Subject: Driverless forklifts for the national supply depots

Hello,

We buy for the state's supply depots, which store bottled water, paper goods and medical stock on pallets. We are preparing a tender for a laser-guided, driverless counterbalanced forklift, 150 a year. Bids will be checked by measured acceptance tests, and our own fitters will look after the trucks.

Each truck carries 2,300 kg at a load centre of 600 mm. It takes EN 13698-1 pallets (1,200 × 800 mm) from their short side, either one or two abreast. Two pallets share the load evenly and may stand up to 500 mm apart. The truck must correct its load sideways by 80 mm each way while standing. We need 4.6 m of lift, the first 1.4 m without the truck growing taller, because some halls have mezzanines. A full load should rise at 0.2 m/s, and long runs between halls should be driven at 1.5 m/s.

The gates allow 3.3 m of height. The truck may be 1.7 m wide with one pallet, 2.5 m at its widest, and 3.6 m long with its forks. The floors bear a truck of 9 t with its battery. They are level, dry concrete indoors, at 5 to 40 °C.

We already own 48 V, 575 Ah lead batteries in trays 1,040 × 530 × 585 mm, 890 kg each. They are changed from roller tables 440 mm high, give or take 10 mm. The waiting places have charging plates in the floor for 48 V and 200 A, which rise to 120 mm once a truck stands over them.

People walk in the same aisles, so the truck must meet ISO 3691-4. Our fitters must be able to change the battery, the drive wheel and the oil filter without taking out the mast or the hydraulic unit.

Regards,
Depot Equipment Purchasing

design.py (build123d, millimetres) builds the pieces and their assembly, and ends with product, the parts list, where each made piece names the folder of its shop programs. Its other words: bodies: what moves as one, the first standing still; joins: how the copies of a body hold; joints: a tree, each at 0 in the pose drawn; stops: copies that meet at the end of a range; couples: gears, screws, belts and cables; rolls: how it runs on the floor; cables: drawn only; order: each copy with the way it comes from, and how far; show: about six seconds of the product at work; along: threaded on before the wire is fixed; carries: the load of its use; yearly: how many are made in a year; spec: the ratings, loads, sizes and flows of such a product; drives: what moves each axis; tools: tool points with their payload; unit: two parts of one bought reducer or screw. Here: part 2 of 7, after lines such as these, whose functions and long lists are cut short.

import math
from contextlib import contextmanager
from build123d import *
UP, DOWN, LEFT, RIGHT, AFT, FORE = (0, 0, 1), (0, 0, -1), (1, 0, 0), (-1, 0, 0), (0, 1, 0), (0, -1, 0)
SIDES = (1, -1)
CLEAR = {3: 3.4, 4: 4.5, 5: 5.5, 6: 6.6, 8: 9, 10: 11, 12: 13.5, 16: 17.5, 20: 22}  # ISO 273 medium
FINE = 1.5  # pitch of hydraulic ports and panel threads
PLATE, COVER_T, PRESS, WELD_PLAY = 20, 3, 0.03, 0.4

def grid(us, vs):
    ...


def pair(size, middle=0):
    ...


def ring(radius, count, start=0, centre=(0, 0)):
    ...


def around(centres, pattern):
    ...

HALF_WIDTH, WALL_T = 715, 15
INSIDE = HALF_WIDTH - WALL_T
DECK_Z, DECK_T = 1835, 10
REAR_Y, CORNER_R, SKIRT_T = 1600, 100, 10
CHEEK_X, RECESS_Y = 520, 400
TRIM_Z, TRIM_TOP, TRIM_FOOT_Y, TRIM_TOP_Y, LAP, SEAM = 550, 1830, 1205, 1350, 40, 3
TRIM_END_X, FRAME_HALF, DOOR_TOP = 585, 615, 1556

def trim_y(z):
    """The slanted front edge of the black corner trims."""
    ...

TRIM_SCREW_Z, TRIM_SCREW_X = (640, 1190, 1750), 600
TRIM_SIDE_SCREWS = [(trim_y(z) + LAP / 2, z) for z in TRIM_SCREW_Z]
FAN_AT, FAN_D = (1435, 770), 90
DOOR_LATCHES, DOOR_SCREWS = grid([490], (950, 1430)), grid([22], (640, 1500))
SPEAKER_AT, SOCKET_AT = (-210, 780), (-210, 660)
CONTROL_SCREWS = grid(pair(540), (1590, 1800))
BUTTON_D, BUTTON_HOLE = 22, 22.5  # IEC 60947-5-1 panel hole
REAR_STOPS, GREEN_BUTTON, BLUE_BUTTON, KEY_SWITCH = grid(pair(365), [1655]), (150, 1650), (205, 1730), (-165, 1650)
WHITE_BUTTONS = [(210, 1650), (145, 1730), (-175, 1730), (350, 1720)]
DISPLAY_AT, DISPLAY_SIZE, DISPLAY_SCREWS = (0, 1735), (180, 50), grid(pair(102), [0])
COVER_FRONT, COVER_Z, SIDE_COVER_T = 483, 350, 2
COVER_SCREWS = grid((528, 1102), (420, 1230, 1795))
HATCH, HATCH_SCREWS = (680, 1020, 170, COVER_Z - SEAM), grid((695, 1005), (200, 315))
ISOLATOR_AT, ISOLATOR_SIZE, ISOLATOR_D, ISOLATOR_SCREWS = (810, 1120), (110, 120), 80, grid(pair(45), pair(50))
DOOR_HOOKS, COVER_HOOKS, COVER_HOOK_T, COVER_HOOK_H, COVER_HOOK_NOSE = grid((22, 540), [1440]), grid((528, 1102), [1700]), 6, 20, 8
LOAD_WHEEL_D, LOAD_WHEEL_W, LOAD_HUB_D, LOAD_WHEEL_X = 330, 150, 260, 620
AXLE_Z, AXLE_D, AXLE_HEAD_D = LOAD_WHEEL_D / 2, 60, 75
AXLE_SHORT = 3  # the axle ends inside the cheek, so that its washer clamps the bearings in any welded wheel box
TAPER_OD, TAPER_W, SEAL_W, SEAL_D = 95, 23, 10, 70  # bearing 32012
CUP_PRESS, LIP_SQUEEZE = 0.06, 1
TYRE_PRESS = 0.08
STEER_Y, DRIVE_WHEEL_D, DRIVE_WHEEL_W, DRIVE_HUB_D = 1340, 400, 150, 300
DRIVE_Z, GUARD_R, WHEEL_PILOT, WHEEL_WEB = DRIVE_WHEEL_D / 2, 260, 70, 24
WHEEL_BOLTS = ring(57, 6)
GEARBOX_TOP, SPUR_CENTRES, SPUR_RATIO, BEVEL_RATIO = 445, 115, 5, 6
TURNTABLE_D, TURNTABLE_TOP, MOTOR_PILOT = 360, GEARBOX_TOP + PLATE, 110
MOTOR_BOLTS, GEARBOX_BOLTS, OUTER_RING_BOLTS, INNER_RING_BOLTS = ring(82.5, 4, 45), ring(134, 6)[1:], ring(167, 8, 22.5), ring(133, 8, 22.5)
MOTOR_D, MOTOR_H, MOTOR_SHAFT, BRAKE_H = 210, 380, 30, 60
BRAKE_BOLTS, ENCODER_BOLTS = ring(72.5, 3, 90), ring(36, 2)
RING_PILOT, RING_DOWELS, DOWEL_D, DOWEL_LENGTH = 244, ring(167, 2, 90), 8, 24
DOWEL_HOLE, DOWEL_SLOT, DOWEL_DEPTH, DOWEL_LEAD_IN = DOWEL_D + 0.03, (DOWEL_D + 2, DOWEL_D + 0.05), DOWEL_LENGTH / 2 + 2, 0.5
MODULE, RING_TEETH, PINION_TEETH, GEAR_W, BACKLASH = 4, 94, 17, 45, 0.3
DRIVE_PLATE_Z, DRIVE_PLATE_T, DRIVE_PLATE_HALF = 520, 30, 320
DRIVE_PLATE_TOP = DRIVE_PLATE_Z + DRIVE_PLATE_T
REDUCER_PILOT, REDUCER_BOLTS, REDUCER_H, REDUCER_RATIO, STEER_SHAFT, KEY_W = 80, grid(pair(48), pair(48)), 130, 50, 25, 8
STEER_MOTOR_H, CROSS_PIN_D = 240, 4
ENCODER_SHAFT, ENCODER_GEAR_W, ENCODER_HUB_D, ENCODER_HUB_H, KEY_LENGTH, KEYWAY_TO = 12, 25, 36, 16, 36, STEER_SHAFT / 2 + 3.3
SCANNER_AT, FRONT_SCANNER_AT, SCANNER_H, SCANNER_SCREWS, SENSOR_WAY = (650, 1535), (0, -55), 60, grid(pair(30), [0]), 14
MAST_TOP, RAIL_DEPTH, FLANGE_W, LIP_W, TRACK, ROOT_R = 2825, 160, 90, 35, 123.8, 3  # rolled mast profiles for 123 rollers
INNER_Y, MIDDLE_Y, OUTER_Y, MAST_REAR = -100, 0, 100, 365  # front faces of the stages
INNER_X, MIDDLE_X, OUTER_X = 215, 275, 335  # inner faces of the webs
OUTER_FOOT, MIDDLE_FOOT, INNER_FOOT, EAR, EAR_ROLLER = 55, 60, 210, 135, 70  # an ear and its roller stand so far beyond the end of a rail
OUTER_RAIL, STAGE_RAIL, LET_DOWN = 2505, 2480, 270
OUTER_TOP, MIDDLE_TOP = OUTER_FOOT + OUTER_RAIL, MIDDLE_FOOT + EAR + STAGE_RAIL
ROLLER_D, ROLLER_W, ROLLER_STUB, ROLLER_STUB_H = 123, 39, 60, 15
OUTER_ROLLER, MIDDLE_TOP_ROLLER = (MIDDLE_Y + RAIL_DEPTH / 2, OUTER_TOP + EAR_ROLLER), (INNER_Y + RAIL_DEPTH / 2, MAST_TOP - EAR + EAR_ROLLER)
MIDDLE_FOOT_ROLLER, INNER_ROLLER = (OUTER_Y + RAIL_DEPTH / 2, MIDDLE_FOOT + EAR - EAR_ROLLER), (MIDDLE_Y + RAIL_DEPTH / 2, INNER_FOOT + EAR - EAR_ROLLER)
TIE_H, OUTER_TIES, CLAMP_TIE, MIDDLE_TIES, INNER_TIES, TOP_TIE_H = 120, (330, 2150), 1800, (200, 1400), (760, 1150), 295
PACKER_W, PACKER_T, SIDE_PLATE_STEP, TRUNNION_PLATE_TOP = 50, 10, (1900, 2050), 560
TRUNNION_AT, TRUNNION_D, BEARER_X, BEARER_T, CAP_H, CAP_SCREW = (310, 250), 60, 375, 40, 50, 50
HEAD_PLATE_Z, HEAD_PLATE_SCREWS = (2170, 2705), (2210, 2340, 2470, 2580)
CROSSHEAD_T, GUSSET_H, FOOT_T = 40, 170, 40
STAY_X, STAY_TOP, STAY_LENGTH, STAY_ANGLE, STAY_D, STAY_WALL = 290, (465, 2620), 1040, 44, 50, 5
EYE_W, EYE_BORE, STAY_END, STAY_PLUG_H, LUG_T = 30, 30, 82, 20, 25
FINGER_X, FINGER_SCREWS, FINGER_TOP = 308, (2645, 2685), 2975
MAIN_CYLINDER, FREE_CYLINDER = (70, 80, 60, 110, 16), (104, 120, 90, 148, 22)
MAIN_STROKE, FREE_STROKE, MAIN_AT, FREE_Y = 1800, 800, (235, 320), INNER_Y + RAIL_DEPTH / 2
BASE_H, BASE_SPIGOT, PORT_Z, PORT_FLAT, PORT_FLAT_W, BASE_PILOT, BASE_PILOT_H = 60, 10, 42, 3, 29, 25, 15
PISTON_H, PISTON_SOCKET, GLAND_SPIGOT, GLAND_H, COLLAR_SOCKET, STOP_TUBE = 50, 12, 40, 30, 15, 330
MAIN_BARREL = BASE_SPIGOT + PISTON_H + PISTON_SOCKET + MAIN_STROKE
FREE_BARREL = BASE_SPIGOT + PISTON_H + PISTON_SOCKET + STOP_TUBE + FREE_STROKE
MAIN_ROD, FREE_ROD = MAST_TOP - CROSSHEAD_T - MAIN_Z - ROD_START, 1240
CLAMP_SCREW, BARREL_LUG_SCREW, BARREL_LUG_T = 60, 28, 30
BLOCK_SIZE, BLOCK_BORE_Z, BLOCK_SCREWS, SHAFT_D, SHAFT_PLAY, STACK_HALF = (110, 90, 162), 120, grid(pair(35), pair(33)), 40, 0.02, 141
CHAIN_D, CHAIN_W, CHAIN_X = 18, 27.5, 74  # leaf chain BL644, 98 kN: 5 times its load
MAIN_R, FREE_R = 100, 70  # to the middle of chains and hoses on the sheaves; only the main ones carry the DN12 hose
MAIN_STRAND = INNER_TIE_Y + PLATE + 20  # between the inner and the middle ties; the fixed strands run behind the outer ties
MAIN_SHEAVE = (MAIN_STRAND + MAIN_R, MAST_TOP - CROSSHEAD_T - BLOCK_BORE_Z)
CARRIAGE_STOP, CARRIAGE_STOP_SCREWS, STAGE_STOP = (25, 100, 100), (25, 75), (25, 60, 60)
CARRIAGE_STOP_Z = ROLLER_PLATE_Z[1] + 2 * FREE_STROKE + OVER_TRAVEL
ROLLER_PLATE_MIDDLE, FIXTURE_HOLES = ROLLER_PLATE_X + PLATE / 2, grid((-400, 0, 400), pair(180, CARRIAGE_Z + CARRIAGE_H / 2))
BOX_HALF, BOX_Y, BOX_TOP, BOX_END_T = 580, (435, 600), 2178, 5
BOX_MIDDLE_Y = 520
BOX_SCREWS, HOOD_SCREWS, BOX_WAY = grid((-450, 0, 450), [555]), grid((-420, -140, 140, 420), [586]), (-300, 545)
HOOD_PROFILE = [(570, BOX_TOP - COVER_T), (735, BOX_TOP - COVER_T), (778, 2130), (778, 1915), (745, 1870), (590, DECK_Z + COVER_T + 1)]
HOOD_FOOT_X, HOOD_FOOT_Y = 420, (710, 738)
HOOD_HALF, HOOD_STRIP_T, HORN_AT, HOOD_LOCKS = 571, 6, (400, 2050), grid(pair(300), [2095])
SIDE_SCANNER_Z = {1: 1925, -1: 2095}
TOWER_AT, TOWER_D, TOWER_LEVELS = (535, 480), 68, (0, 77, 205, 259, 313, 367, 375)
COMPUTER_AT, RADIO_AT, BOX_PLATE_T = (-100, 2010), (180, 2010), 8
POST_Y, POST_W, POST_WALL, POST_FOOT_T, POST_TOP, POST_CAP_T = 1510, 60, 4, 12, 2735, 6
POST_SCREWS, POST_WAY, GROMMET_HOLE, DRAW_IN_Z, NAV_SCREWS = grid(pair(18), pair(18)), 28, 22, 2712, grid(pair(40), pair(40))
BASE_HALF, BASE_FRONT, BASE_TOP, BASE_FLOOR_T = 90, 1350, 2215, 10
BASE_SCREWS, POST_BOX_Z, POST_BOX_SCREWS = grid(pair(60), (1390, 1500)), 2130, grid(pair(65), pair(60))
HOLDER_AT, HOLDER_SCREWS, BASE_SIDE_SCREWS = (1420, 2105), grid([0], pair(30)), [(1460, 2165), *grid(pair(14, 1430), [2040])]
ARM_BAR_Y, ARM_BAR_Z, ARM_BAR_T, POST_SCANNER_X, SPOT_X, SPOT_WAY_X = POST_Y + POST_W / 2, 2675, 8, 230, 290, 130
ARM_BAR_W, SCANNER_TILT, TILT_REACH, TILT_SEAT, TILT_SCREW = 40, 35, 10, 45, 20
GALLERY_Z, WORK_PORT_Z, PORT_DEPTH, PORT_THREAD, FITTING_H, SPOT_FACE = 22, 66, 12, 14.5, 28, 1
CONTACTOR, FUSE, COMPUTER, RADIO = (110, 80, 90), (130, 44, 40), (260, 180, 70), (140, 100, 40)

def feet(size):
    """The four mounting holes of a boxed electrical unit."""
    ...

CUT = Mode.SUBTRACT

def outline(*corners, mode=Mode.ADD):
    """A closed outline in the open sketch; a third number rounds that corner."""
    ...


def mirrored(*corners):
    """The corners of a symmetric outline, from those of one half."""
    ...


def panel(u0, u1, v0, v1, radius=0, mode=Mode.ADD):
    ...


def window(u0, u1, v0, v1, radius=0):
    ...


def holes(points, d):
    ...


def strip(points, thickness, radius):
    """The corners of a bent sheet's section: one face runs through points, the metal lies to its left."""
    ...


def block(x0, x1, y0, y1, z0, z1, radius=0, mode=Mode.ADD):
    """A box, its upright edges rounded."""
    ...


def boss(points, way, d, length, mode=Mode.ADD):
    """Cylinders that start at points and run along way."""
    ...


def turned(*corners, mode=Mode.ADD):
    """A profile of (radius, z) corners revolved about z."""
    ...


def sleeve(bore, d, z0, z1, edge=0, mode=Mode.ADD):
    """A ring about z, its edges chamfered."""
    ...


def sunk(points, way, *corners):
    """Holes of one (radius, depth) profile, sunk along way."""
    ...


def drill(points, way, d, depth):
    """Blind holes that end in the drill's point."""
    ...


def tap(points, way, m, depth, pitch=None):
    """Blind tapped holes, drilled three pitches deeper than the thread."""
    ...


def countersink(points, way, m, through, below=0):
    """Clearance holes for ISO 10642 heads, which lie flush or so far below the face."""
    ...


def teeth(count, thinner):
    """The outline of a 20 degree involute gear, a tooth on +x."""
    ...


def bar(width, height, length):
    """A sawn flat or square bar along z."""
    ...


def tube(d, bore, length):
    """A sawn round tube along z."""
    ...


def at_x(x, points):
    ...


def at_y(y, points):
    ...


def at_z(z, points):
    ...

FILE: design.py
def make_left_corner_trim():
    with BuildPart() as part:
        with BuildSketch(Plane.XY.offset(TRIM_Z)):
            outline(*strip([(TRIM_END_X, REAR_Y), (HALF_WIDTH, REAR_Y), (HALF_WIDTH, TRIM_FOOT_Y - 1)], COVER_T, CORNER_R))
        extrude(amount=TRIM_TOP - TRIM_Z)
        with BuildSketch(Plane.YZ):
            outline((TRIM_FOOT_Y, TRIM_Z, 45), (REAR_Y + 10, TRIM_Z), (REAR_Y + 10, TRIM_TOP), (TRIM_TOP_Y, TRIM_TOP))
        extrude(amount=HALF_WIDTH + 10, mode=Mode.INTERSECT)
        boss(at_x(HALF_WIDTH, TRIM_SIDE_SCREWS), LEFT, CLEAR[6], COVER_T, CUT)
        boss(at_x(HALF_WIDTH, [FAN_AT]), LEFT, FAN_D + 1, COVER_T, CUT)
        boss(at_y(REAR_Y, grid([TRIM_SCREW_X], TRIM_SCREW_Z)), AFT, CLEAR[6], COVER_T, CUT)
    return part.part


def make_right_corner_trim():
    return mirror(make_left_corner_trim(), Plane.YZ)


def door(s):
    panel(s * SEAM / 2, s * (TRIM_END_X - SEAM), TRIM_Z, DOOR_TOP, 3)
    holes([(s * x, z) for x, z in DOOR_LATCHES], CLEAR[8])
    holes([(s * x, z) for x, z in DOOR_SCREWS], CLEAR[6])


def make_left_door():
    with BuildPart() as part:
        with BuildSketch():
            door(1)
        extrude(amount=COVER_T)
    return part.part


def make_right_door():
    with BuildPart() as part:
        with BuildSketch():
            door(-1)
            holes([SPEAKER_AT], FAN_D + 1)
            holes([SOCKET_AT], BUTTON_HOLE)
        extrude(amount=COVER_T)
    return part.part


def make_control_panel():
    with BuildPart() as part:
        with BuildSketch():
            panel(*pair(SEAM - TRIM_END_X), DOOR_TOP + SEAM, TRIM_TOP, 3)
            holes(CONTROL_SCREWS, CLEAR[6])
            holes([*REAR_STOPS, *WHITE_BUTTONS, GREEN_BUTTON, BLUE_BUTTON, KEY_SWITCH], BUTTON_HOLE)
            window(*pair(-DISPLAY_SIZE[0] / 2 - 0.5, DISPLAY_AT[0]), *pair(-DISPLAY_SIZE[1] / 2 - 0.5, DISPLAY_AT[1]), 2)
            holes(around([DISPLAY_AT], DISPLAY_SCREWS), CLEAR[4])
        extrude(amount=COVER_T)
    return part.part


def make_right_cover():
    """18 kg, and no lead goes to it: its window lifts clear of the isolator."""
    (y, z), (width, height) = ISOLATOR_AT, ISOLATOR_SIZE
    with BuildPart() as part:
        with BuildSketch():
            outline((COVER_FRONT, COVER_Z, 3), (trim_y(COVER_Z) - SEAM, COVER_Z, 3), (TRIM_TOP_Y - SEAM, TRIM_TOP, 3), (COVER_FRONT, TRIM_TOP, 3))
            holes(COVER_SCREWS, CLEAR[6])
            window(*pair(-width / 2 - SEAM, y), z - height / 2 - SEAM - COVER_HOOK_NOSE, z + height / 2 + SEAM, 6)
        extrude(amount=SIDE_COVER_T)
    return part.part


def make_cover_hook():
    """Stands on a cover's inner face, x = 0; its throat leaves a door room to come out past the panel above it."""
    with BuildPart() as part:
        with BuildSketch():
            outline((0, 0), (WALL_T + 1, 0), (WALL_T + 3, -COVER_HOOK_NOSE, 1), (WALL_T + 12, -COVER_HOOK_NOSE, 3), (WALL_T + 12, COVER_HOOK_H, 6), (0, COVER_HOOK_H))
        extrude(amount=COVER_HOOK_T)
    return part.part


def make_hatch():
    with BuildPart() as part:
        with BuildSketch():
            panel(*HATCH, 5)
            holes(HATCH_SCREWS, CLEAR[6])
        extrude(amount=COVER_T)
    return part.part


# ---------------------------------------------------------------- Deck box and post


def make_deck_box():
    front, rear = BOX_Y
    with BuildPart() as part:
        with BuildSketch(Plane.YZ):
            outline(*strip([(rear, BOX_TOP), (front, BOX_TOP), (front, DECK_Z), (rear, DECK_Z)], COVER_T, 4))
        extrude(amount=BOX_HALF, both=True)
        boss(at_z(DECK_Z, BOX_SCREWS), UP, CLEAR[6], COVER_T, CUT)
        boss(at_z(DECK_Z, [BOX_WAY]), UP, 56, COVER_T, CUT)
        boss(at_z(BOX_TOP, HOOD_SCREWS), DOWN, CLEAR[5], COVER_T, CUT)
        boss(at_z(BOX_TOP, grid(pair(TOWER_AT[0]), [TOWER_AT[1]])), DOWN, BUTTON_HOLE, COVER_T, CUT)
    return part.part


def make_box_plate():  # carries computer and radio
    with BuildPart() as part:
        with BuildSketch():
            panel(COMPUTER_AT[0] - COMPUTER[0] / 2 - 10, RADIO_AT[0] + RADIO[0] / 2 + 10, *pair(-COMPUTER[1] / 2 - 5, COMPUTER_AT[1]), 10)
            holes(around([COMPUTER_AT], feet(COMPUTER)) + around([RADIO_AT], feet(RADIO)), 5)
        extrude(amount=BOX_PLATE_T)
    return part.part


def box_end(s):
    front, rear, z0, z1 = BOX_Y[0] + COVER_T, BOX_Y[1], DECK_Z + COVER_T, BOX_TOP - COVER_T
    with BuildPart() as part:
        with BuildSketch():
            outline((front, z0, 4), (rear, z0), (rear, z1), (front, z1, 4))
            holes(around([(BOX_MIDDLE_Y, SIDE_SCANNER_Z[s])], SCANNER_SCREWS), CLEAR[5])
            holes([(BOX_MIDDLE_Y, SIDE_SCANNER_Z[s])], SENSOR_WAY)
        extrude(amount=BOX_END_T)
    return part.part


def make_left_box_end():
    return box_end(1)


def make_right_box_end():
    return box_end(-1)


def make_hood():
    with BuildPart() as part:
        with BuildSketch(Plane.YZ):
            outline(*strip(HOOD_PROFILE[::-1], COVER_T, 4))
        extrude(amount=HOOD_HALF, both=True)
        boss(at_z(HOOD_PROFILE[0][1], HOOD_SCREWS), DOWN, CLEAR[5], COVER_T, CUT)
        boss(at_y(HOOD_PROFILE[2][0], [HORN_AT, *HOOD_LOCKS]), FORE, BUTTON_HOLE, COVER_T, CUT)
    return part.part


def make_hood_strip():  # takes the hood's screws
    x, y = max(HOOD_SCREWS)
    with BuildPart() as part:
        with BuildSketch():
            panel(*pair(-x - 20), *pair(-12, y), 3)
            holes(HOOD_SCREWS, 5)
        extrude(amount=HOOD_STRIP_T)
    return part.part


def make_hood_end():
    with BuildPart() as part:
        with BuildSketch():
            outline(HOOD_PROFILE[0], *((*p, 4 + COVER_T) for p in HOOD_PROFILE[1:-1]), HOOD_PROFILE[-1])
        extrude(amount=COVER_T)
    return part.part


def make_hood_foot():  # the hood stands on two of these with its screws out
    (y1, z1), (y0, z0) = HOOD_PROFILE[-2:]
    with BuildPart() as part:
        with BuildSketch():
            outline(*((y, DECK_Z, 3) for y in HOOD_FOOT_Y), *((y, z0 + (y - y0) * (z1 - z0) / (y1 - y0)) for y in reversed(HOOD_FOOT_Y)))
        extrude(amount=COVER_HOOK_T)
    return part.part


def base_plan(inset):
    """The post base seen from above: a square front and a round back."""
    panel(inset - BASE_HALF, BASE_HALF - inset, BASE_FRONT - POST_Y + inset, 0)
    Circle(BASE_HALF - inset)


def make_post_base_shell():
    with BuildPart() as part:
        with BuildSketch():
            base_plan(0)
            holes([(0, 0)], 2 * (BASE_HALF - COVER_T))
            window(*pair(COVER_T - BASE_HALF), BASE_FRONT - POST_Y - 1, 0)
        extrude(amount=BASE_TOP - COVER_T - DECK_Z)
        boss([(-BASE_HALF, y - POST_Y, z - DECK_Z) for y, z in around([HOLDER_AT], HOLDER_SCREWS)], LEFT, CLEAR[5], COVER_T, CUT)
        boss([(BASE_HALF, y - POST_Y, z - DECK_Z) for y, z in BASE_SIDE_SCREWS], RIGHT, CLEAR[5], COVER_T, CUT)
    return part.part


def make_post_base_front():
    with BuildPart() as part:
        with BuildSketch():
            panel(*pair(COVER_T - BASE_HALF), DECK_Z, BASE_TOP - COVER_T)
            holes(around([(0, POST_BOX_Z)], POST_BOX_SCREWS), CLEAR[5])
            holes([(0, POST_BOX_Z)], SENSOR_WAY)
        extrude(amount=COVER_T)
    return part.part


def make_post_base_floor():
    with BuildPart() as part:
        with BuildSketch():
            base_plan(COVER_T)
            window(*pair(-POST_W / 2 - 1), *pair(-POST_W / 2 - 1))
            holes([(x, y - POST_Y) for x, y in BASE_SCREWS], 8)
        extrude(amount=BASE_FLOOR_T)
    return part.part


def make_post_base_lid():
    with BuildPart() as part:
        with BuildSketch():
            base_plan(0)
            window(*pair(-POST_W / 2 - 0.3), *pair(-POST_W / 2 - 0.3), 6)
        extrude(amount=COVER_T)
    return part.part


def make_post():
    foot = DECK_Z + POST_FOOT_T
    with BuildPart() as part:
        with BuildSketch():
            RectangleRounded(POST_W, POST_W, 2 * POST_WALL)
            RectangleRounded(POST_W - 2 * POST_WALL, POST_W - 2 * POST_WALL, POST_WALL, mode=CUT)
        extrude(amount=POST_TOP - foot)
        boss([(POST_W / 2, 0, ARM_BAR_Z - foot)], RIGHT, GROMMET_HOLE, POST_W, CUT)  # leads to the arm
        boss([(0, -POST_W / 2, z - foot) for z in (POST_BOX_Z, DRAW_IN_Z)], AFT, GROMMET_HOLE, POST_WALL, CUT)
    return part.part


def make_grommet():
    bore, r = GROMMET_HOLE / 2 - 2.5, GROMMET_HOLE / 2
    with BuildPart() as part:
        turned((bore, 3), (r + 3, 3, 1.5), (r + 3, 0), (r, 0), (r, -POST_WALL), (r + 0.8, -POST_WALL), (r - 0.5, -POST_WALL - 3), (bore, -POST_WALL - 3))
    return part.part


def make_post_foot():
    with BuildPart() as part:
        with BuildSketch():
            RectangleRounded(POST_W, POST_W, 2 * POST_WALL)
            holes([(0, 0)], POST_WAY)
            holes(POST_SCREWS, 6)
        extrude(amount=POST_FOOT_T)
    return part.part


def make_post_cap():
    with BuildPart() as part:
        with BuildSketch():
            RectangleRounded(100, 100, 8)
            holes([(0, 0)], POST_WAY)
            holes(NAV_SCREWS, CLEAR[5])
        extrude(amount=POST_CAP_T)
    return part.part


TILT_SCREWS = [x for middle in pair(POST_SCANNER_X) for x in pair(TILT_SCREW, middle)]
TILT_UP, TILT_LOOK = (Vector(FORE).rotate(Axis.X, SCANNER_TILT - turn) for turn in (90, 0))
TILTED = Plane(Vector(0, -TILT_REACH, 0) + TILT_UP * TILT_SEAT + TILT_LOOK * COVER_T, x_dir=LEFT, z_dir=TILT_LOOK)


def make_post_arm():
    with BuildPart() as part:
        with BuildSketch():
            RectangleRounded(2 * SPOT_X + 40, ARM_BAR_W, 15)
            holes(grid(pair(SPOT_WAY_X), [0]), SENSOR_WAY)
            holes(grid(pair(SPOT_X), [0]), CLEAR[8])
        extrude(amount=ARM_BAR_T)
        tap([(x, -ARM_BAR_W / 2, ARM_BAR_T / 2) for x in TILT_SCREWS], (0, 1, 0), 4, 12)
    return part.part


def make_scanner_bracket():
    """Lies under the arm, whose lower front edge is the x axis, and tilts a scanner toward the floor ahead."""
    tip = Vector(0, -TILT_REACH, 0) + TILT_UP * (TILT_SEAT + 20)
    with BuildPart() as part:
        with BuildSketch(Plane.YZ):
            outline(*strip([(ARM_BAR_T + 4, 0), (-TILT_REACH, 0), (tip.Y, tip.Z)], COVER_T, 4))
        extrude(amount=42, both=True)
        boss(at_z(0, grid(pair(TILT_SCREW), [ARM_BAR_T / 2])), DOWN, CLEAR[4], COVER_T, CUT)
        boss([TILTED.from_local_coords(p) for p in SCANNER_SCREWS], -TILT_LOOK, CLEAR[5], COVER_T, CUT)
        boss([TILTED.origin], -TILT_LOOK, SENSOR_WAY, COVER_T, CUT)
    return part.part


# ---------------------------------------------------------------- Load wheels

HUB_SHOULDER = LOAD_WHEEL_W / 2 - SEAL_W - TAPER_W
WHEEL_BOX_HALF = (INSIDE - CHEEK_X - PLATE) / 2


def tyre_seat(rim, half):
    """A hub's rim from -z to +z; the tyre's band starts on a lead-in that is 1 mm under size."""
    return [(rim - 1.5, -half), (rim - 0.5, 1 - half), (rim - 0.5, 24 - half), (rim, 26 - half), (rim, half - 1), (rim - 1, half)]


def load_hub_profile(stock=0):
    """The hub's section; stock is what the casting has on its turned faces."""
    half, rim, web = LOAD_WHEEL_W / 2 + stock, LOAD_HUB_D / 2 + stock, 15
    dish = lambda z: 2 * (z - web) / 55
    if stock:
        bore, edge = [(36, 0), (38, half)], [(rim, half), (rim + 2, 0), (rim, -half)]
    else:
        seat = (TAPER_OD - CUP_PRESS) / 2
        bore, edge = [(42, HUB_SHOULDER), (seat, HUB_SHOULDER), (seat, half - 1), (seat + 1, half)], tyre_seat(rim, half)[::-1]
    upper = [*bore, (68 - dish(half), half), (68, web, 8), (108, web, 8), (108 + dish(half), half)]
    return upper + edge + [(c[0], -c[1], *c[2:]) for c in reversed(upper) if c[1]]


def make_load_hub():
    with BuildPart() as part:
        turned(*load_hub_profile())
    return part.part


def tyre(hub, d, width):
    bore = hub - TYRE_PRESS
    with BuildPart() as part:
        turned((bore / 2, -width / 2), (d / 2 - 10, -width / 2), (d / 2, 6 - width / 2, 4), (d / 2, width / 2 - 6, 4), (d / 2 - 10, width / 2), (bore / 2, width / 2))
    return part.part


def make_load_tyre():
    return tyre(LOAD_HUB_D, LOAD_WHEEL_D, LOAD_WHEEL_W)


def make_wheel_bearing_cup():
    with BuildPart() as part:
        turned((42, 0), (TAPER_OD / 2, 0), (TAPER_OD / 2, 17.5), (45.5, 17.5))
    return part.part


def make_wheel_bearing_cone():
    with BuildPart() as part:
        turned((AXLE_D / 2, 0.5), (42.07, 0.5), (45.47, 17.5), (38, 19), (38, TAPER_W), (AXLE_D / 2, TAPER_W))
    return part.part


def make_wheel_seal():
    with BuildPart() as part:
        sleeve(SEAL_D - LIP_SQUEEZE, TAPER_OD, 0, SEAL_W)
    return part.part


def make_wheel_spacer():  # faced to suit the welded wheel box
    with BuildPart() as part:
        sleeve(AXLE_D + 0.2, SEAL_D, 0, WHEEL_BOX_HALF - HUB_SHOULDER - TAPER_W, 0.8)
    return part.part


def make_distance_sleeve():
    """Stands between the cones and takes the axle screw's clamp; its length sets the bearings' 0.05 of end play."""
    with BuildPart() as part:
        sleeve(AXLE_D + 0.2, SEAL_D, *pair(-HUB_SHOULDER - 0.5), 0.8)
    return part.part


def make_load_axle():
    length, r = HALF_WIDTH - CHEEK_X - AXLE_SHORT, AXLE_D / 2 - 0.01
    with BuildPart() as part:
        turned((0, -5), (AXLE_HEAD_D / 2 - 1, -5), (AXLE_HEAD_D / 2, -4), (AXLE_HEAD_D / 2, 0), (r, 0), (r, length - 2), (r - 1, length), (0, length))
        tap([(0, 0, length)], DOWN, 16, 36)
    return part.part


def make_axle_washer():
    return tube(80, CLEAR[16], 10)


# ---------------------------------------------------------------- Drive unit


def drive_hub_profile(stock=0):
    """The wheel's dish opens toward the gearbox, whose flange bears on z = 0."""
    half, rim, back = DRIVE_WHEEL_W / 2 + stock, DRIVE_HUB_D / 2 + stock, -WHEEL_WEB
    dish = lambda depth: depth / 30
    pilot = WHEEL_PILOT / 2
    if stock:
        bore = [(pilot - stock, stock), (pilot - stock - 1, back / 2), (pilot - stock, back - stock)]
        edge = [(rim, -half), (rim + 2, back / 2), (rim, half)]
    else:
        bore = [(pilot + 1, 0), (pilot, -1), (pilot, back)]
        edge = tyre_seat(rim, half)
    return [*bore, (80 - stock, back - stock), (85, back + 5), (128, back + 5, 8), (128 + dish(half + back + 5), -half), *edge, (128 + dish(half - 5), half), (128, -5, 8), (85, -5), (80 - stock, stock)]


def make_drive_hub():
    with BuildPart() as part:
        turned(*drive_hub_profile())
        boss(at_z(0, WHEEL_BOLTS), DOWN, CLEAR[12], WHEEL_WEB, CUT)
    return part.part


def make_drive_tyre():
    return tyre(DRIVE_HUB_D, DRIVE_WHEEL_D, DRIVE_WHEEL_W)


OUTPUT_D, OUTPUT_BEARINGS, OUTPUT_BEARING = 80, (36, 145), (125, 29)  # bearing 32016
SPUR_Z = (GEARBOX_TOP - 30, GEARBOX_TOP - 10)
SPUR_PINION_R = SPUR_CENTRES / (1 + SPUR_RATIO)
BEVEL_R = 18
CROWN_R, CROWN_X = BEVEL_RATIO * BEVEL_R, SPUR_CENTRES + BEVEL_R + 0.5


def make_gearbox_case():
    deck, inner, outer, half = DRIVE_WHEEL_D + 6, 85, 190, CROWN_R + 17
    with BuildPart() as part:
        boss([(0, 0, deck)], UP, 300, GEARBOX_TOP - deck)
        boss([(SPUR_CENTRES, 0, deck)], UP, 210, GEARBOX_TOP - deck)
        with BuildSketch(Plane.YZ.offset(inner)):
            outline((-half, DRIVE_Z), (half, DRIVE_Z), (60, deck), (-60, deck))
            with Locations((0, DRIVE_Z)):
                Circle(half)
        extrude(amount=outer - inner)
        boss([(22, 0, DRIVE_Z)], LEFT, 160, inner - 22)
        boss([(22, 0, DRIVE_Z)], LEFT, OUTPUT_D + 6, 160, CUT)
        boss([(x, 0, DRIVE_Z) for x in OUTPUT_BEARINGS], LEFT, *OUTPUT_BEARING, CUT)
        boss([(24, 0, DRIVE_Z)], LEFT, 110, 10, CUT)
        boss([(inner + 7, 0, DRIVE_Z)], LEFT, 2 * CROWN_R + 10, 52, CUT)
        boss([(SPUR_CENTRES, 0, DRIVE_Z + CROWN_R - 5)], UP, 40.1, SPUR_Z[0] - DRIVE_Z - CROWN_R + 5, CUT)
        boss([(SPUR_CENTRES, 0, SPUR_Z[0] - 0.1)], UP, 2 * (SPUR_CENTRES - SPUR_PINION_R) + 4, 20.2, CUT)
        boss([(0, 0, SPUR_Z[0] - 0.1)], UP, 2 * SPUR_PINION_R + 4, 31, CUT)
        boss(at_z(GEARBOX_TOP, GEARBOX_BOLTS), DOWN, 10, 24, CUT)
    return part.part


def make_gearbox_output():
    """Wheel flange, shaft and crown wheel, along z."""
    r = OUTPUT_D / 2
    with BuildPart() as part:
        turned((0, -18), (WHEEL_PILOT / 2 - 1, -18), (WHEEL_PILOT / 2 - 0.02, -17), (WHEEL_PILOT / 2 - 0.02, 0), (75, 0), (75, 20), (r, 20), (r, CROWN_X), (CROWN_R, CROWN_X), (CROWN_R, CROWN_X + 10), (r, CROWN_X + 10), (r, 176), (0, 176))
        boss(at_z(0, WHEEL_BOLTS), UP, 12, 20, CUT)
    return part.part


def make_gearbox_bearing():
    with BuildPart() as part:
        sleeve(OUTPUT_D + 0.06, OUTPUT_BEARING[0], 0, OUTPUT_BEARING[1], 1)
    return part.part


def make_gearbox_seal():
    return tube(110, OUTPUT_D - LIP_SQUEEZE, 10)

def make_gearbox_countershaft():
    """The spur wheel above, the bevel pinion below."""
    wheel, top = SPUR_CENTRES - SPUR_PINION_R - 0.3, DRIVE_Z + CROWN_R + 3
    with BuildPart() as part:
        turned((0, top - 36), (BEVEL_R - 4, top - 36), (BEVEL_R, top - 3), (BEVEL_R, top), (20, top), (20, SPUR_Z[0]), (wheel, SPUR_Z[0]), (wheel, SPUR_Z[1]), (0, SPUR_Z[1]))
    return part.part


def make_gearbox_pinion():
    with BuildPart() as part:
        with BuildSketch():
            Circle(SPUR_PINION_R)
            RegularPolygon(13, 6, mode=CUT)  # the motor's spline
        extrude(amount=SPUR_Z[1] - SPUR_Z[0])
    return part.part


def make_turntable():
    """A reamed hole takes one dowel of the slewing ring; the other lies in a slot that points at the first. Both are blind, and shut the dowels in."""
    hole, slot = at_z(PLATE, RING_DOWELS)
    with BuildPart() as part:
        with BuildSketch():
            Circle(TURNTABLE_D / 2)
            holes([(0, 0)], MOTOR_PILOT)
            holes(OUTER_RING_BOLTS, 10)
        extrude(amount=PLATE)
        drill([hole], DOWN, DOWEL_HOLE, DOWEL_DEPTH)
        chamfer(part.edges(Select.LAST).group_by(Axis.Z)[-1], DOWEL_LEAD_IN)
        with BuildSketch(Plane(slot)):
            SlotOverall(*DOWEL_SLOT, rotation=90)
        extrude(amount=-DOWEL_DEPTH, mode=CUT)
        chamfer(part.edges(Select.LAST).group_by(Axis.Z)[-1], DOWEL_LEAD_IN)
        countersink(at_z(0, MOTOR_BOLTS), UP, 10, PLATE)
        countersink(at_z(PLATE, GEARBOX_BOLTS), DOWN, 10, PLATE)
    return part.part


def make_ring_dowel():  # ISO 2338
    with BuildPart() as part:
        sleeve(0, DOWEL_D, 0, DOWEL_LENGTH, 0.4)
    return part.part


def make_traction_stator():
    r = MOTOR_D / 2
    with BuildPart() as part:
        turned((MOTOR_SHAFT / 2 + 0.05, -8), (MOTOR_PILOT / 2 - 0.02, -8), (MOTOR_PILOT / 2 - 0.02, 0), (r, 0), (r, 35), (r - 12, 35), (r - 12, MOTOR_H - 35), (r, MOTOR_H - 35), (r, MOTOR_H),
               (MOTOR_SHAFT / 2 + 0.05, MOTOR_H), (MOTOR_SHAFT / 2 + 0.05, MOTOR_H - 30), (62, MOTOR_H - 30), (62, 30), (MOTOR_SHAFT / 2 + 0.05, 30))
        with BuildSketch(Plane.XY.offset(35)):
            with PolarLocations(r - 8, 16):
                Rectangle(14, 5)  # cooling fins
        extrude(amount=MOTOR_H - 70)
        block(-32, 32, -r - 1, -83, MOTOR_H, MOTOR_H + 35, 4)  # terminal block
        boss(at_z(0, MOTOR_BOLTS), UP, 10, 22, CUT)
        boss(at_z(MOTOR_H, BRAKE_BOLTS), DOWN, 8, 20, CUT)
    return part.part


def make_traction_rotor():
    r, low = MOTOR_SHAFT / 2, SPUR_Z[1] - TURNTABLE_TOP
    with BuildPart() as part:
        turned((0, low), (r, low), (r, 30.1), (22, 30.1), (22, 60), (61.5, 60), (61.5, MOTOR_H - 60), (22, MOTOR_H - 60), (22, MOTOR_H - 30.1), (r, MOTOR_H - 30.1), (r, MOTOR_H + 2), (0, MOTOR_H + 2))
        with BuildSketch(Plane.XY.offset(low - 18)):
            RegularPolygon(12.95, 6)  # spline
        extrude(amount=18)
        with BuildSketch(Plane.XY.offset(MOTOR_H + 2)):
            RegularPolygon(12.95, 6)
        extrude(amount=22)
        boss([(0, 0, MOTOR_H + 24)], UP, 14, BRAKE_H)  # stub for the encoder
    return part.part


def make_brake():
    with BuildPart() as part:
        turned((20, 0), (81, 0), (81, BRAKE_H), (20, BRAKE_H), (20, 18.2), (64, 18.2), (64, 7.8), (20, 7.8))
        boss(at_z(0, BRAKE_BOLTS), UP, CLEAR[8], BRAKE_H, CUT)
        boss(at_z(BRAKE_H, ENCODER_BOLTS), DOWN, 4, 10, CUT)
    return part.part


def make_brake_disc():
    with BuildPart() as part:
        with BuildSketch(Plane.XY.offset(8)):
            Circle(62)
            RegularPolygon(13, 6, mode=CUT)
        extrude(amount=10)
    return part.part


def make_traction_encoder():
    with BuildPart() as part:
        turned((7.1, 0), (42, 0), (42, 4), (29, 4), (29, 38), (0, 38), (0, 28), (7.1, 28))
        boss(at_z(0, ENCODER_BOLTS), UP, CLEAR[4], 4, CUT)
    return part.part


RACE_R, RING_H = 150, DRIVE_PLATE_Z - TURNTABLE_TOP


def make_slewing_gear_ring():
    with BuildPart() as part:
        with BuildSketch():
            teeth(RING_TEETH, BACKLASH)
        extrude(amount=GEAR_W)
        turned((0, 0), (RACE_R, 0), (RACE_R, 20), (RACE_R + 6, 26), (RACE_R, 32), (RACE_R, GEAR_W), (0, GEAR_W), mode=CUT)
        sunk(at_z(GEAR_W, OUTER_RING_BOLTS), DOWN, (8.7, 0), (8.7, 11), (CLEAR[10] / 2, 11), (CLEAR[10] / 2, GEAR_W))
        boss(at_z(0, RING_DOWELS), UP, DOWEL_D, DOWEL_DEPTH, CUT)  # H7, for ISO 2338 m6 dowels
    return part.part


def make_slewing_inner_ring():
    r, pilot = RACE_R - 0.05, RING_PILOT / 2 - 0.05
    with BuildPart() as part:
        turned((118, 10), (r, 10), (r, 20), (r + 6, 26), (r, 32), (r, RING_H), (pilot, RING_H), (pilot, RING_H + 5), (pilot - 1, RING_H + 6), (118, RING_H + 6))
        boss(at_z(RING_H, INNER_RING_BOLTS), DOWN, 10, 26, CUT)
    return part.part


def steering_flange():
    block(-60, 60, -60, 60, 0, 14, 12)
    boss([(0, 0, 0)], DOWN, REDUCER_PILOT - 0.04, 12)
    boss(at_z(0, REDUCER_BOLTS), UP, CLEAR[10], 14, CUT)


PINION_Z = TURNTABLE_TOP - DRIVE_PLATE_TOP  # under the flange of the steering gearmotor
KEY_Z, ENCODER_PINION_Z, CROSS_PIN_Z = PINION_Z + (GEAR_W - KEY_LENGTH) / 2, PINION_Z + 10, ENCODER_GEAR_W + ENCODER_HUB_H / 2


def make_steering_reducer():
    with BuildPart() as part:
        steering_flange()
        boss([(0, 0, 14)], UP, 108, REDUCER_H - 14)
        turned((0, -12), (17.55, -12), (17.55, 40), (44, 40), (44, 100.2), (10, 100.2), (10, REDUCER_H), (0, REDUCER_H), mode=CUT)
    return part.part


def make_steering_output():
    """Planet carrier and keyed shaft."""
    r = STEER_SHAFT / 2 - 0.01
    with BuildPart() as part:
        turned((0, PINION_Z + 0.5), (r - 0.5, PINION_Z + 0.5), (r, PINION_Z + 1), (r, PINION_Z + GEAR_W), (17.5, PINION_Z + GEAR_W), (17.5, 40.1), (43, 40.1), (43, 100), (9, 100), (9, 68), (0, 68))
        block(STEER_SHAFT / 2 - 4, STEER_SHAFT, *pair(-KEY_W / 2), KEY_Z, KEY_Z + KEY_LENGTH, mode=CUT)
        boss([(0, 0, PINION_Z + 0.5)], UP, 10, 24, CUT)
    return part.part


def make_steering_stator():
    h = STEER_MOTOR_H
    with BuildPart() as part:
        turned((8.05, 0), (55, 0), (55, h, 6), (0, h), (0, h - 10), (8.05, h - 10), (8.05, h - 25), (31, h - 25), (31, 15), (8.05, 15))
        block(-20, 20, -30, 0, h, h + 18, 4)  # plug
    return part.part


def make_steering_rotor():
    with BuildPart() as part:
        turned((0, -60), (8, -60), (8, 15.1), (30.5, 15.1), (30.5, STEER_MOTOR_H - 25.1), (8, STEER_MOTOR_H - 25.1), (8, STEER_MOTOR_H - 12), (0, STEER_MOTOR_H - 12))
    return part.part


def make_steering_key():
    return bar(7, KEY_W, KEY_LENGTH)


def make_steering_pinion():
    with BuildPart() as part:
        with BuildSketch():
            teeth(PINION_TEETH, BACKLASH)
            Circle(STEER_SHAFT / 2, mode=CUT)
            window(0, KEYWAY_TO, *pair(-KEY_W / 2))
        extrude(amount=GEAR_W)
    return part.part


def make_pinion_washer():
    return tube(36, 10.5, 4)


def make_steering_encoder():
    with BuildPart() as part:
        steering_flange()
        turned((0, 14), (38, 14), (38, 50), (29, 50), (29, 105, 4), (0, 105))
        turned((0, -12), (6.05, -12), (6.05, 60), (20, 60), (20, 64.2), (0, 64.2), mode=CUT)
    return part.part


def make_steering_encoder_shaft():
    r = ENCODER_SHAFT / 2 - 0.01
    with BuildPart() as part:
        turned((0, ENCODER_PINION_Z), (r, ENCODER_PINION_Z), (r, 60.1), (19, 60.1), (19, 64), (0, 64))
        boss([(-r, 0, ENCODER_PINION_Z + CROSS_PIN_Z)], LEFT, CROSS_PIN_D, ENCODER_SHAFT, CUT)
    return part.part


def make_encoder_pinion():
    with BuildPart() as part:
        with BuildSketch():
            teeth(PINION_TEETH, BACKLASH / 2)
        extrude(amount=ENCODER_GEAR_W)
        boss([(0, 0, ENCODER_GEAR_W)], UP, ENCODER_HUB_D, ENCODER_HUB_H)
        boss([(0, 0, 0)], UP, ENCODER_SHAFT, GEAR_W, CUT)
        boss([(-ENCODER_HUB_D / 2, 0, CROSS_PIN_Z)], LEFT, CROSS_PIN_D, ENCODER_HUB_D, CUT)
    return part.part


def make_cross_pin():
    return tube(CROSS_PIN_D, 0.6 * CROSS_PIN_D, ENCODER_HUB_D)


# ---------------------------------------------------------------- Mast stages


def make_outer_rail():
    """A U that opens toward -x; the inner face of its web is x = 0."""
    with BuildPart() as part:
        with BuildSketch():
            panel(-LIP_W, PLATE, *pair(-RAIL_DEPTH / 2))
            window(-2 * LIP_W, 0, *pair(-TRACK / 2), ROOT_R)
        extrude(amount=OUTER_RAIL)
    return part.part


def make_stage_rail():
    with BuildPart() as part:
        with BuildSketch():
            Rectangle(FLANGE_W, RAIL_DEPTH)
            for s in SIDES:
                window(s * PLATE / 2, s * FLANGE_W, *pair(-TRACK / 2), ROOT_R)
        extrude(amount=STAGE_RAIL)
    return part.part


def roller_holes(*centres):
    """The stub of a roller is welded in from behind."""
    holes(centres, ROLLER_STUB + WELD_PLAY)


def make_mast_side_plate():
    """Stands on an outer rail and runs down behind it; carries the top roller and the head plate."""
    rear, nose, (foot, knee) = OUTER_Y + RAIL_DEPTH, OUTER_ROLLER[0] - 50, SIDE_PLATE_STEP
    with BuildPart() as part:
        with BuildSketch():
            outline((MAST_REAR, MAST_TOP, 25), (MAST_REAR, knee, 80), (rear + 15, foot), (rear, foot), (rear, OUTER_TOP),
                    (nose, OUTER_TOP, 30), (nose, OUTER_TOP + EAR, 30), (OUTER_Y, OUTER_TOP + EAR), (OUTER_Y, MAST_TOP, 10))
            roller_holes(OUTER_ROLLER)
            holes([(MAST_REAR - 48, MAST_TOP - 55)], 45)  # crane eye
        extrude(amount=PLATE)
        tap([(MAST_REAR, z, PLATE / 2) for z in HEAD_PLATE_SCREWS], RIGHT, 10, 24)
    return part.part


def make_trunnion_plate():
    rear = OUTER_Y + RAIL_DEPTH
    with BuildPart() as part:
        with BuildSketch():
            outline((rear, OUTER_FOOT), (MAST_REAR, OUTER_FOOT), (MAST_REAR, OUTER_TIES[0] + TIE_H, 80), (rear + 15, TRUNNION_PLATE_TOP), (rear, TRUNNION_PLATE_TOP))
            holes([TRUNNION_AT], TRUNNION_D + WELD_PLAY)
        extrude(amount=PLATE)
    return part.part


def make_foot_ear():
    """Hangs under a stage rail, whose front face is y = 0, and reaches back into the next rail."""
    roller = MIDDLE_FOOT_ROLLER[0] - MIDDLE_Y
    with BuildPart() as part:
        with BuildSketch():
            outline((0, 0, 15), (roller + 50, 0, 30), (roller + 50, EAR, 30), (0, EAR))
            roller_holes((roller, EAR - EAR_ROLLER))
        extrude(amount=PLATE)
    return part.part


def make_outer_tie():
    return bar(PLATE, TIE_H, 2 * OUTER_X)


def make_clamp_tie():
    with BuildPart() as part:
        add(bar(PLATE, TIE_H, 2 * OUTER_X))
        boss([(-PLATE / 2, 0, OUTER_X + x) for c in pair(MAIN_AT[0]) for x in pair(CLAMP_SCREW, c)], LEFT, 10, PLATE, CUT)
    return part.part


def make_middle_tie():
    return bar(PLATE, TIE_H, 2 * (MIDDLE_X + PLATE))


def make_inner_tie():
    return bar(PLATE, TIE_H, 2 * (INNER_X + PLATE))


def make_cylinder_tie():  # holds the top of the free-lift cylinder
    with BuildPart() as part:
        add(make_inner_tie())
        boss([(-PLATE / 2, 0, x) for x in pair(BARREL_LUG_SCREW, INNER_X + PLATE)], LEFT, CLEAR[12], PLATE, CUT)
    return part.part


def make_tie_packer():
    return bar(PACKER_W, PACKER_T, TIE_H)


CARRIAGE_STOP_HOLES = grid(pair(ROLLER_PLATE_MIDDLE), [CARRIAGE_STOP_Z + z for z in CARRIAGE_STOP_SCREWS])


def make_inner_head_tie():
    with BuildPart() as part:
        with BuildSketch():
            panel(*pair(-INNER_X - PLATE + 5), MAST_TOP - TOP_TIE_H, MAST_TOP, 10)
            holes(CARRIAGE_STOP_HOLES, 12)
        extrude(amount=PLATE)
    return part.part


def make_carriage_stop():
    """Stands over a roller plate, so that a carriage whose forks have landed cannot leave the rails (ISO 3691-1).
    The sinking stages then hang on the two stops with 3.3 kN each, which is 3.5 kN on a screw."""
    depth = CARRIAGE_STOP[1]
    with BuildPart() as part:
        add(bar(*CARRIAGE_STOP))
        boss(at_y(-depth / 2, grid([0], CARRIAGE_STOP_SCREWS)), AFT, CLEAR[12], depth, CUT)
    return part.part


def make_stage_stop():
    """Closes the track of a middle rail above the inner stage's roller."""
    return bar(*STAGE_STOP)


def make_mast_foot():
    with BuildPart() as part:
        with BuildSketch():
            panel(-OUTER_X, OUTER_X, OUTER_Y + RAIL_DEPTH, MAST_REAR)
        extrude(amount=FOOT_T)
        countersink(at_z(0, grid(pair(MAIN_AT[0]), [MAIN_AT[1]])), UP, 12, FOOT_T)
    return part.part


def make_trunnion():
    r, collar, end = TRUNNION_D / 2, BEARER_X - OUTER_X - 0.5, BEARER_X + BEARER_T + 5 - OUTER_X
    with BuildPart() as part:
        turned((0, 0), (r - 1, 0), (r, 1), (r, PLATE), (40, PLATE), (40, collar), (r - 0.05, collar), (r - 0.05, end - 2), (r - 2, end), (0, end))
    return part.part


def make_head_plate():
    with BuildPart() as part:
        with BuildSketch():
            panel(*pair(-OUTER_X - PLATE), *HEAD_PLATE_Z, 10)
            window(-235, 235, 2310, 2490, 25)
            holes(grid(pair(OUTER_X + PLATE / 2), HEAD_PLATE_SCREWS), CLEAR[10])
            holes(grid(pair(FINGER_X), FINGER_SCREWS), 6)
        extrude(amount=PLATE)
    return part.part


def make_head_lug():
    """The stay pin's seat is bored H8."""
    (y, z), root = STAY_TOP, MAST_REAR + PLATE
    with BuildPart() as part:
        with BuildSketch():
            outline((root, z - 80), (y + 42, z - 36, 36), (y + 42, z + 36, 36), (root, z + 70))
            holes([STAY_TOP], EYE_BORE)
        extrude(amount=LUG_T)
    return part.part


def make_mast_finger():
    """Holds a sensor above the mast; drawn for the left side."""
    foot = FINGER_SCREWS[0] - 15
    with BuildPart() as part:
        with BuildSketch():
            outline((-16, foot, 5), (16, foot, 5), (16, MAST_TOP), (32, FINGER_TOP, 5), (-60, FINGER_TOP, 5), (-60, FINGER_TOP - 20, 5), (-28, FINGER_TOP - 20, 5), (-16, MAST_TOP))
            outline((0, MAST_TOP + 25, 2), (15, FINGER_TOP - 24, 4), (-13, FINGER_TOP - 24, 4), mode=CUT)
            holes(grid([0], FINGER_SCREWS), CLEAR[6])
            holes(grid((-50, -35), [FINGER_TOP - 10]), 4)
        extrude(amount=5)
    return part.part


def make_mast_sensor():
    with BuildPart() as part:
        block(-42, 16, -10, 10, 0, 20, 3)
        boss(at_z(0, grid(pair(7.5), [0])), UP, CLEAR[4], 20, CUT)
    return part.part


def make_crosshead():
    with BuildPart() as part:
        with BuildSketch():
            outline(*mirrored((MIDDLE_X + PLATE, MIDDLE_Y + RAIL_DEPTH), (MIDDLE_X + PLATE, MAST_REAR - 10, 20)))
            holes(around([(0, MAIN_SHEAVE[0])], BLOCK_SCREWS), 12)
            holes(grid(pair(MAIN_AT[0]), [MAIN_AT[1]]), CLEAR[12])
        extrude(amount=CROSSHEAD_T)
    return part.part


def make_crosshead_gusset():
    """Stands on a middle rail: the top roller in front, the crosshead behind."""
    nose, rear, seat = MIDDLE_TOP_ROLLER[0] - 50, MIDDLE_Y + RAIL_DEPTH, MAST_TOP - CROSSHEAD_T
    with BuildPart() as part:
        with BuildSketch():
            outline((MIDDLE_Y, MIDDLE_TOP), (rear, MIDDLE_TOP), (rear, seat - GUSSET_H), (rear + 30, seat - GUSSET_H), (rear + GUSSET_H, seat - 30), (rear + GUSSET_H, seat),
                    (rear, seat), (rear, MAST_TOP), (nose, MAST_TOP, 30), (nose, MAST_TOP - EAR, 30))
            roller_holes(MIDDLE_TOP_ROLLER)
        extrude(amount=PLATE)
    return part.part


def make_inner_foot():
    rear = INNER_Y + RAIL_DEPTH - PLATE
    with BuildPart() as part:
        with BuildSketch():
            outline(*mirrored((INNER_X, INNER_Y + PLATE), (INNER_X, rear + 40), (CHAIN_X + 30, MAIN_STRAND + 22, 20)))
            holes([(0, FREE_Y)], BASE_PILOT)
            holes(grid(pair(CHAIN_X), [MAIN_STRAND]), CLEAR[16])
        extrude(amount=FOOT_T)
    return part.part


def make_anchor_bar():
    """Lies under a tie; the chains' anchors stand on y = 0."""
    with BuildPart() as part:
        with BuildSketch():
            panel(*pair(-CHAIN_X - 22), -24, 40, 5)
            holes([(0, -FREE_R)], FREE_CYLINDER[1] + 8)
            holes(grid(pair(CHAIN_X), [0]), CLEAR[16])
        extrude(amount=PLATE)
    return part.part


def make_main_anchor_bar():
    """Lies under the upper outer tie, and is welded along both its faces. The anchors, on y = 0, pull with 19 kN each: 90 MPa."""
    with BuildPart() as part:
        with BuildSketch():
            panel(*pair(-CHAIN_X - 22), OUTER_Y + RAIL_DEPTH - 10 - MAIN_SHEAVE[0] - MAIN_R, 24, 5)
            holes(grid(pair(CHAIN_X), [0]), CLEAR[16])
        extrude(amount=PLATE)
    return part.part


def make_mast_roller():
    r, stub = ROLLER_D / 2, ROLLER_STUB / 2
    with BuildPart() as part:
        turned((0, -ROLLER_STUB_H), (stub - 1, -ROLLER_STUB_H), (stub, 1 - ROLLER_STUB_H), (stub, 0), (36, 0), (36, 4), (r, 4, 1), (r, ROLLER_W - 3, 1),
               (20, ROLLER_W - 3), (16, ROLLER_W + 0.8), (0, ROLLER_W + 0.8))
    return part.part


# ---------------------------------------------------------------- Stays


def make_stay_tube():
    return tube(STAY_D, STAY_D - 2 * STAY_WALL, STAY_LENGTH - 2 * (STAY_END + STAY_PLUG_H))


def make_stay_plug():
    r, spigot = STAY_D / 2, STAY_D / 2 - STAY_WALL - 0.2
    with BuildPart() as part:
        turned((12, 0), (r - 6, 0), (r, 10), (r, STAY_PLUG_H), (spigot, STAY_PLUG_H), (spigot, 2 * STAY_PLUG_H - 1), (spigot - 1, 2 * STAY_PLUG_H), (12, 2 * STAY_PLUG_H))
    return part.part


def make_stay_eye():
    with BuildPart() as part:
        boss([(-EYE_W / 2, 0, 0)], LEFT, 90, EYE_W)
        boss([(0, 0, 30)], UP, 24, 86)
        r = EYE_BORE / 2 + 0.025
        sunk([(-EYE_W / 2, 0, 0)], LEFT, (r + 1, 0), (r, 1), (r, EYE_W - 1), (r + 1, EYE_W))
    return part.part


def make_stay_pin():
    """Passes through eye and lug, which an end washer clamps under its head. The stay's 11 kN bend it with 65 MPa and press its seat with 115."""
    r, length = EYE_BORE / 2 - 0.02, EYE_W + LUG_T - 0.5
    with BuildPart() as part:
        turned((0, -6), (21, -6), (22, -5), (22, 0), (r, 0), (r, length - 2), (r - 1, length), (0, length))
        tap([(0, 0, length)], DOWN, 12, 26)
    return part.part


# ---------------------------------------------------------------- Lift cylinders, displacement type
# The oil lies on both sides of the piston and lifts the rod's own area. Only the gland seals, on the chromed rod, so the barrel is plain drawn tube.

GUIDE_Z, GUIDE_RING, GUIDE_PLAY, PISTON_BORE = 18, (2.5, 25), 1.2, 22
O_RING_Z, O_RING_CORD, O_RING_GROOVE, BLEED_Z = -14, 3, (2.4, 4), 8
ROD_SEAL_Z, ROD_SEAL, SEAL_SQUEEZE, WIPER_H = 6, (5, 8), 0.7, 7


def gland_bolts(size):
    count = 8 if size == FREE_CYLINDER else 4
    return ring((size[0] + size[3]) // 4, count, 180 / count)


def gland_seat(size):
    """The radius of the collar's bore, a little wider than the barrel's."""
    return size[0] / 2 + 0.5


def cylinder_base(size, pilot=0):
    """The port is to ISO 9974-1: its fitting seals on the milled flat."""
    bore, outside, *_, m = size
    r, spigot, top, nose = outside / 2, bore / 2 - 0.15, BASE_H + BASE_SPIGOT, BASE_PILOT / 2 - 0.15
    foot = [(0, -pilot), (nose - 1, -pilot), (nose, 1 - pilot), (nose, 0)] if pilot else [(0, 0)]
    with BuildPart() as part:
        turned(*foot, (r - 1, 0), (r, 1), (r, BASE_H), (spigot, BASE_H), (spigot, top - 1), (spigot - 1, top), (0, top))
        tap([(0, 0, -pilot)], UP, 12, 28 if pilot else 23)
        block(r - PORT_FLAT, r, -r, r, *pair(-PORT_FLAT_W / 2, PORT_Z), mode=CUT)
        port([(r - PORT_FLAT, 0, PORT_Z)], RIGHT, m, r - PORT_FLAT)
        drill([(0, 0, top)], DOWN, m - 7, top - PORT_Z)
    return part.part


def port(points, way, m, depth):
    """The thread of a hydraulic port, its core drilled on to depth."""
    core = (m - FINE) / 2
    sunk(points, way, (m / 2, 0), (m / 2, PORT_THREAD), (core, PORT_THREAD), (core, depth), (0, depth + 0.6 * core))


def cylinder_collar(size):
    """A socket over the barrel's end, which is z = 0; its bore has a lead-in for the gland's O-ring."""
    socket, seat, r, low, top = (size[1] + WELD_PLAY) / 2, gland_seat(size), size[3] / 2, -COLLAR_SOCKET, GLAND_SPIGOT
    with BuildPart() as part:
        turned((socket + 1, low), (r - 1, low), (r, low + 1), (r, top - 1), (r - 1, top), (seat + 1, top), (seat, top - 3), (seat, 0), (socket, 0), (socket, low + 1))
        tap(at_z(top, gland_bolts(size)), DOWN, 8, 22)
        boss([(0, 0, BLEED_Z)], LEFT, 12, r, CUT)
    return part.part


def cylinder_gland(size):
    hole, seat, r, pocket, low = size[2] / 2 + 0.05, gland_seat(size), size[3] / 2, size[2] / 2 + ROD_SEAL[0], -GLAND_SPIGOT
    spigot, nose, floor, (upper, lower) = seat - 0.05, seat - 1, seat - O_RING_GROOVE[0], pair(O_RING_GROOVE[1] / 2, O_RING_Z)
    with BuildPart() as part:
        turned((hole + 0.5, low), (nose - 0.5, low), (nose, low + 0.5), (nose, low + 14), (spigot, low + 16), (spigot, lower), (floor, lower), (floor, upper), (spigot, upper), (spigot, 0),
               (r, 0), (r, GLAND_H - 1), (r - 1, GLAND_H), (pocket, GLAND_H), (pocket, GLAND_H - WIPER_H), (hole, GLAND_H - WIPER_H), (hole, low + 0.5))
        sleeve(0, 2 * pocket, ROD_SEAL_Z, ROD_SEAL_Z + ROD_SEAL[1], mode=CUT)
        boss(at_z(0, gland_bolts(size)), UP, CLEAR[8], GLAND_H, CUT)
    return part.part


def guide_floor(size):
    return (size[0] - GUIDE_PLAY) / 2 - GUIDE_RING[0]


def cylinder_piston(size):
    """Guides and stops the rod, whose ground end is centred in its socket."""
    r, floor, socket, top, hole = size[0] / 2 - 1.5, guide_floor(size), size[2] / 2 + 0.04, PISTON_H + PISTON_SOCKET, CLEAR[20] / 2
    with BuildPart() as part:
        turned((16.5, 0), (r - 1, 0), (r, 1), (r, GUIDE_Z), (floor, GUIDE_Z), (floor, GUIDE_Z + GUIDE_RING[1]), (r, GUIDE_Z + GUIDE_RING[1]), (r, top - 0.5), (r - 0.5, top),
               (socket + 0.5, top), (socket, top - 0.5), (socket, PISTON_H), (hole, PISTON_H), (hole, PISTON_BORE), (16.5, PISTON_BORE))
    return part.part


def cylinder_rod(size, length):
    with BuildPart() as part:
        Cylinder(size[2] / 2, length, align=(Align.CENTER, Align.CENTER, Align.MIN))
        tap([(0, 0, 0)], UP, 20, 36)
        tap([(0, 0, length)], DOWN, 12, 28)
    return part.part


def guide_ring(size):
    return tube(size[0] - GUIDE_PLAY, 2 * guide_floor(size), GUIDE_RING[1])


def rod_seal(size):
    return tube(size[2] + 2 * ROD_SEAL[0], size[2] - 2 * SEAL_SQUEEZE, ROD_SEAL[1])


def rod_wiper(size):
    return tube(size[2] + 2 * ROD_SEAL[0] + CUP_PRESS, size[2] - LIP_SQUEEZE, WIPER_H)


def o_ring(bore, cord):
    with BuildPart() as part:
        Torus((bore + cord) / 2, cord / 2)
    return part.part


def gland_seal(size):
    return o_ring(2 * (gland_seat(size) - O_RING_GROOVE[0]), O_RING_CORD)


def make_main_barrel():
    return tube(MAIN_CYLINDER[1], MAIN_CYLINDER[0], MAIN_BARREL)


def make_main_base():
    return cylinder_base(MAIN_CYLINDER)


def make_main_collar():
    return cylinder_collar(MAIN_CYLINDER)


def make_main_gland():
    return cylinder_gland(MAIN_CYLINDER)


def make_main_piston():
    return cylinder_piston(MAIN_CYLINDER)


def make_main_rod():
    return cylinder_rod(MAIN_CYLINDER, MAIN_ROD)


def make_main_guide_ring():
    return guide_ring(MAIN_CYLINDER)


def make_main_rod_seal():
    return rod_seal(MAIN_CYLINDER)


def make_main_gland_seal():
    return gland_seal(MAIN_CYLINDER)


def make_main_wiper():
    return rod_wiper(MAIN_CYLINDER)


def make_free_lift_barrel():
    return tube(FREE_CYLINDER[1], FREE_CYLINDER[0], FREE_BARREL)


def make_free_lift_base():
    return cylinder_base(FREE_CYLINDER, BASE_PILOT_H)


def make_free_lift_collar():
    return cylinder_collar(FREE_CYLINDER)


def make_free_lift_gland():
    return cylinder_gland(FREE_CYLINDER)


def make_free_lift_piston():
    return cylinder_piston(FREE_CYLINDER)


def make_stop_tube():
    return tube(FREE_CYLINDER[2] + 10, FREE_CYLINDER[2] + 2, STOP_TUBE)


def make_free_lift_rod():
    return cylinder_rod(FREE_CYLINDER, FREE_ROD)


def make_free_lift_guide_ring():
    return guide_ring(FREE_CYLINDER)


def make_free_lift_rod_seal():
    return rod_seal(FREE_CYLINDER)


def make_free_lift_gland_seal():
    return gland_seal(FREE_CYLINDER)


def make_free_lift_wiper():
    return rod_wiper(FREE_CYLINDER)


def make_rod_cap():
    with BuildPart() as part:
        with BuildSketch():
            RectangleRounded(BLOCK_SIZE[0], BLOCK_SIZE[1] + 4, 8)
            holes(BLOCK_SCREWS, 12)
        extrude(amount=PLATE)
        countersink([(0, 0, PLATE)], DOWN, 12, PLATE)
    return part.part


def make_cylinder_clamp():
    r, half = MAIN_CYLINDER[1] / 2, CLAMP_SCREW + 12
    with BuildPart() as part:
        with BuildSketch():
            outline(*mirrored((half, -r), (half, 5), (CLAMP_SCREW - 10, 5), (30, r + 15, 20)))
            holes([(0, 0)], 2 * r + 0.4)
            window(-r - 0.2, r + 0.2, -r, 0)
        extrude(amount=PLATE)
        boss([(x, 5, PLATE / 2) for x in pair(CLAMP_SCREW)], FORE, CLEAR[10], r + 5, CUT)
    return part.part
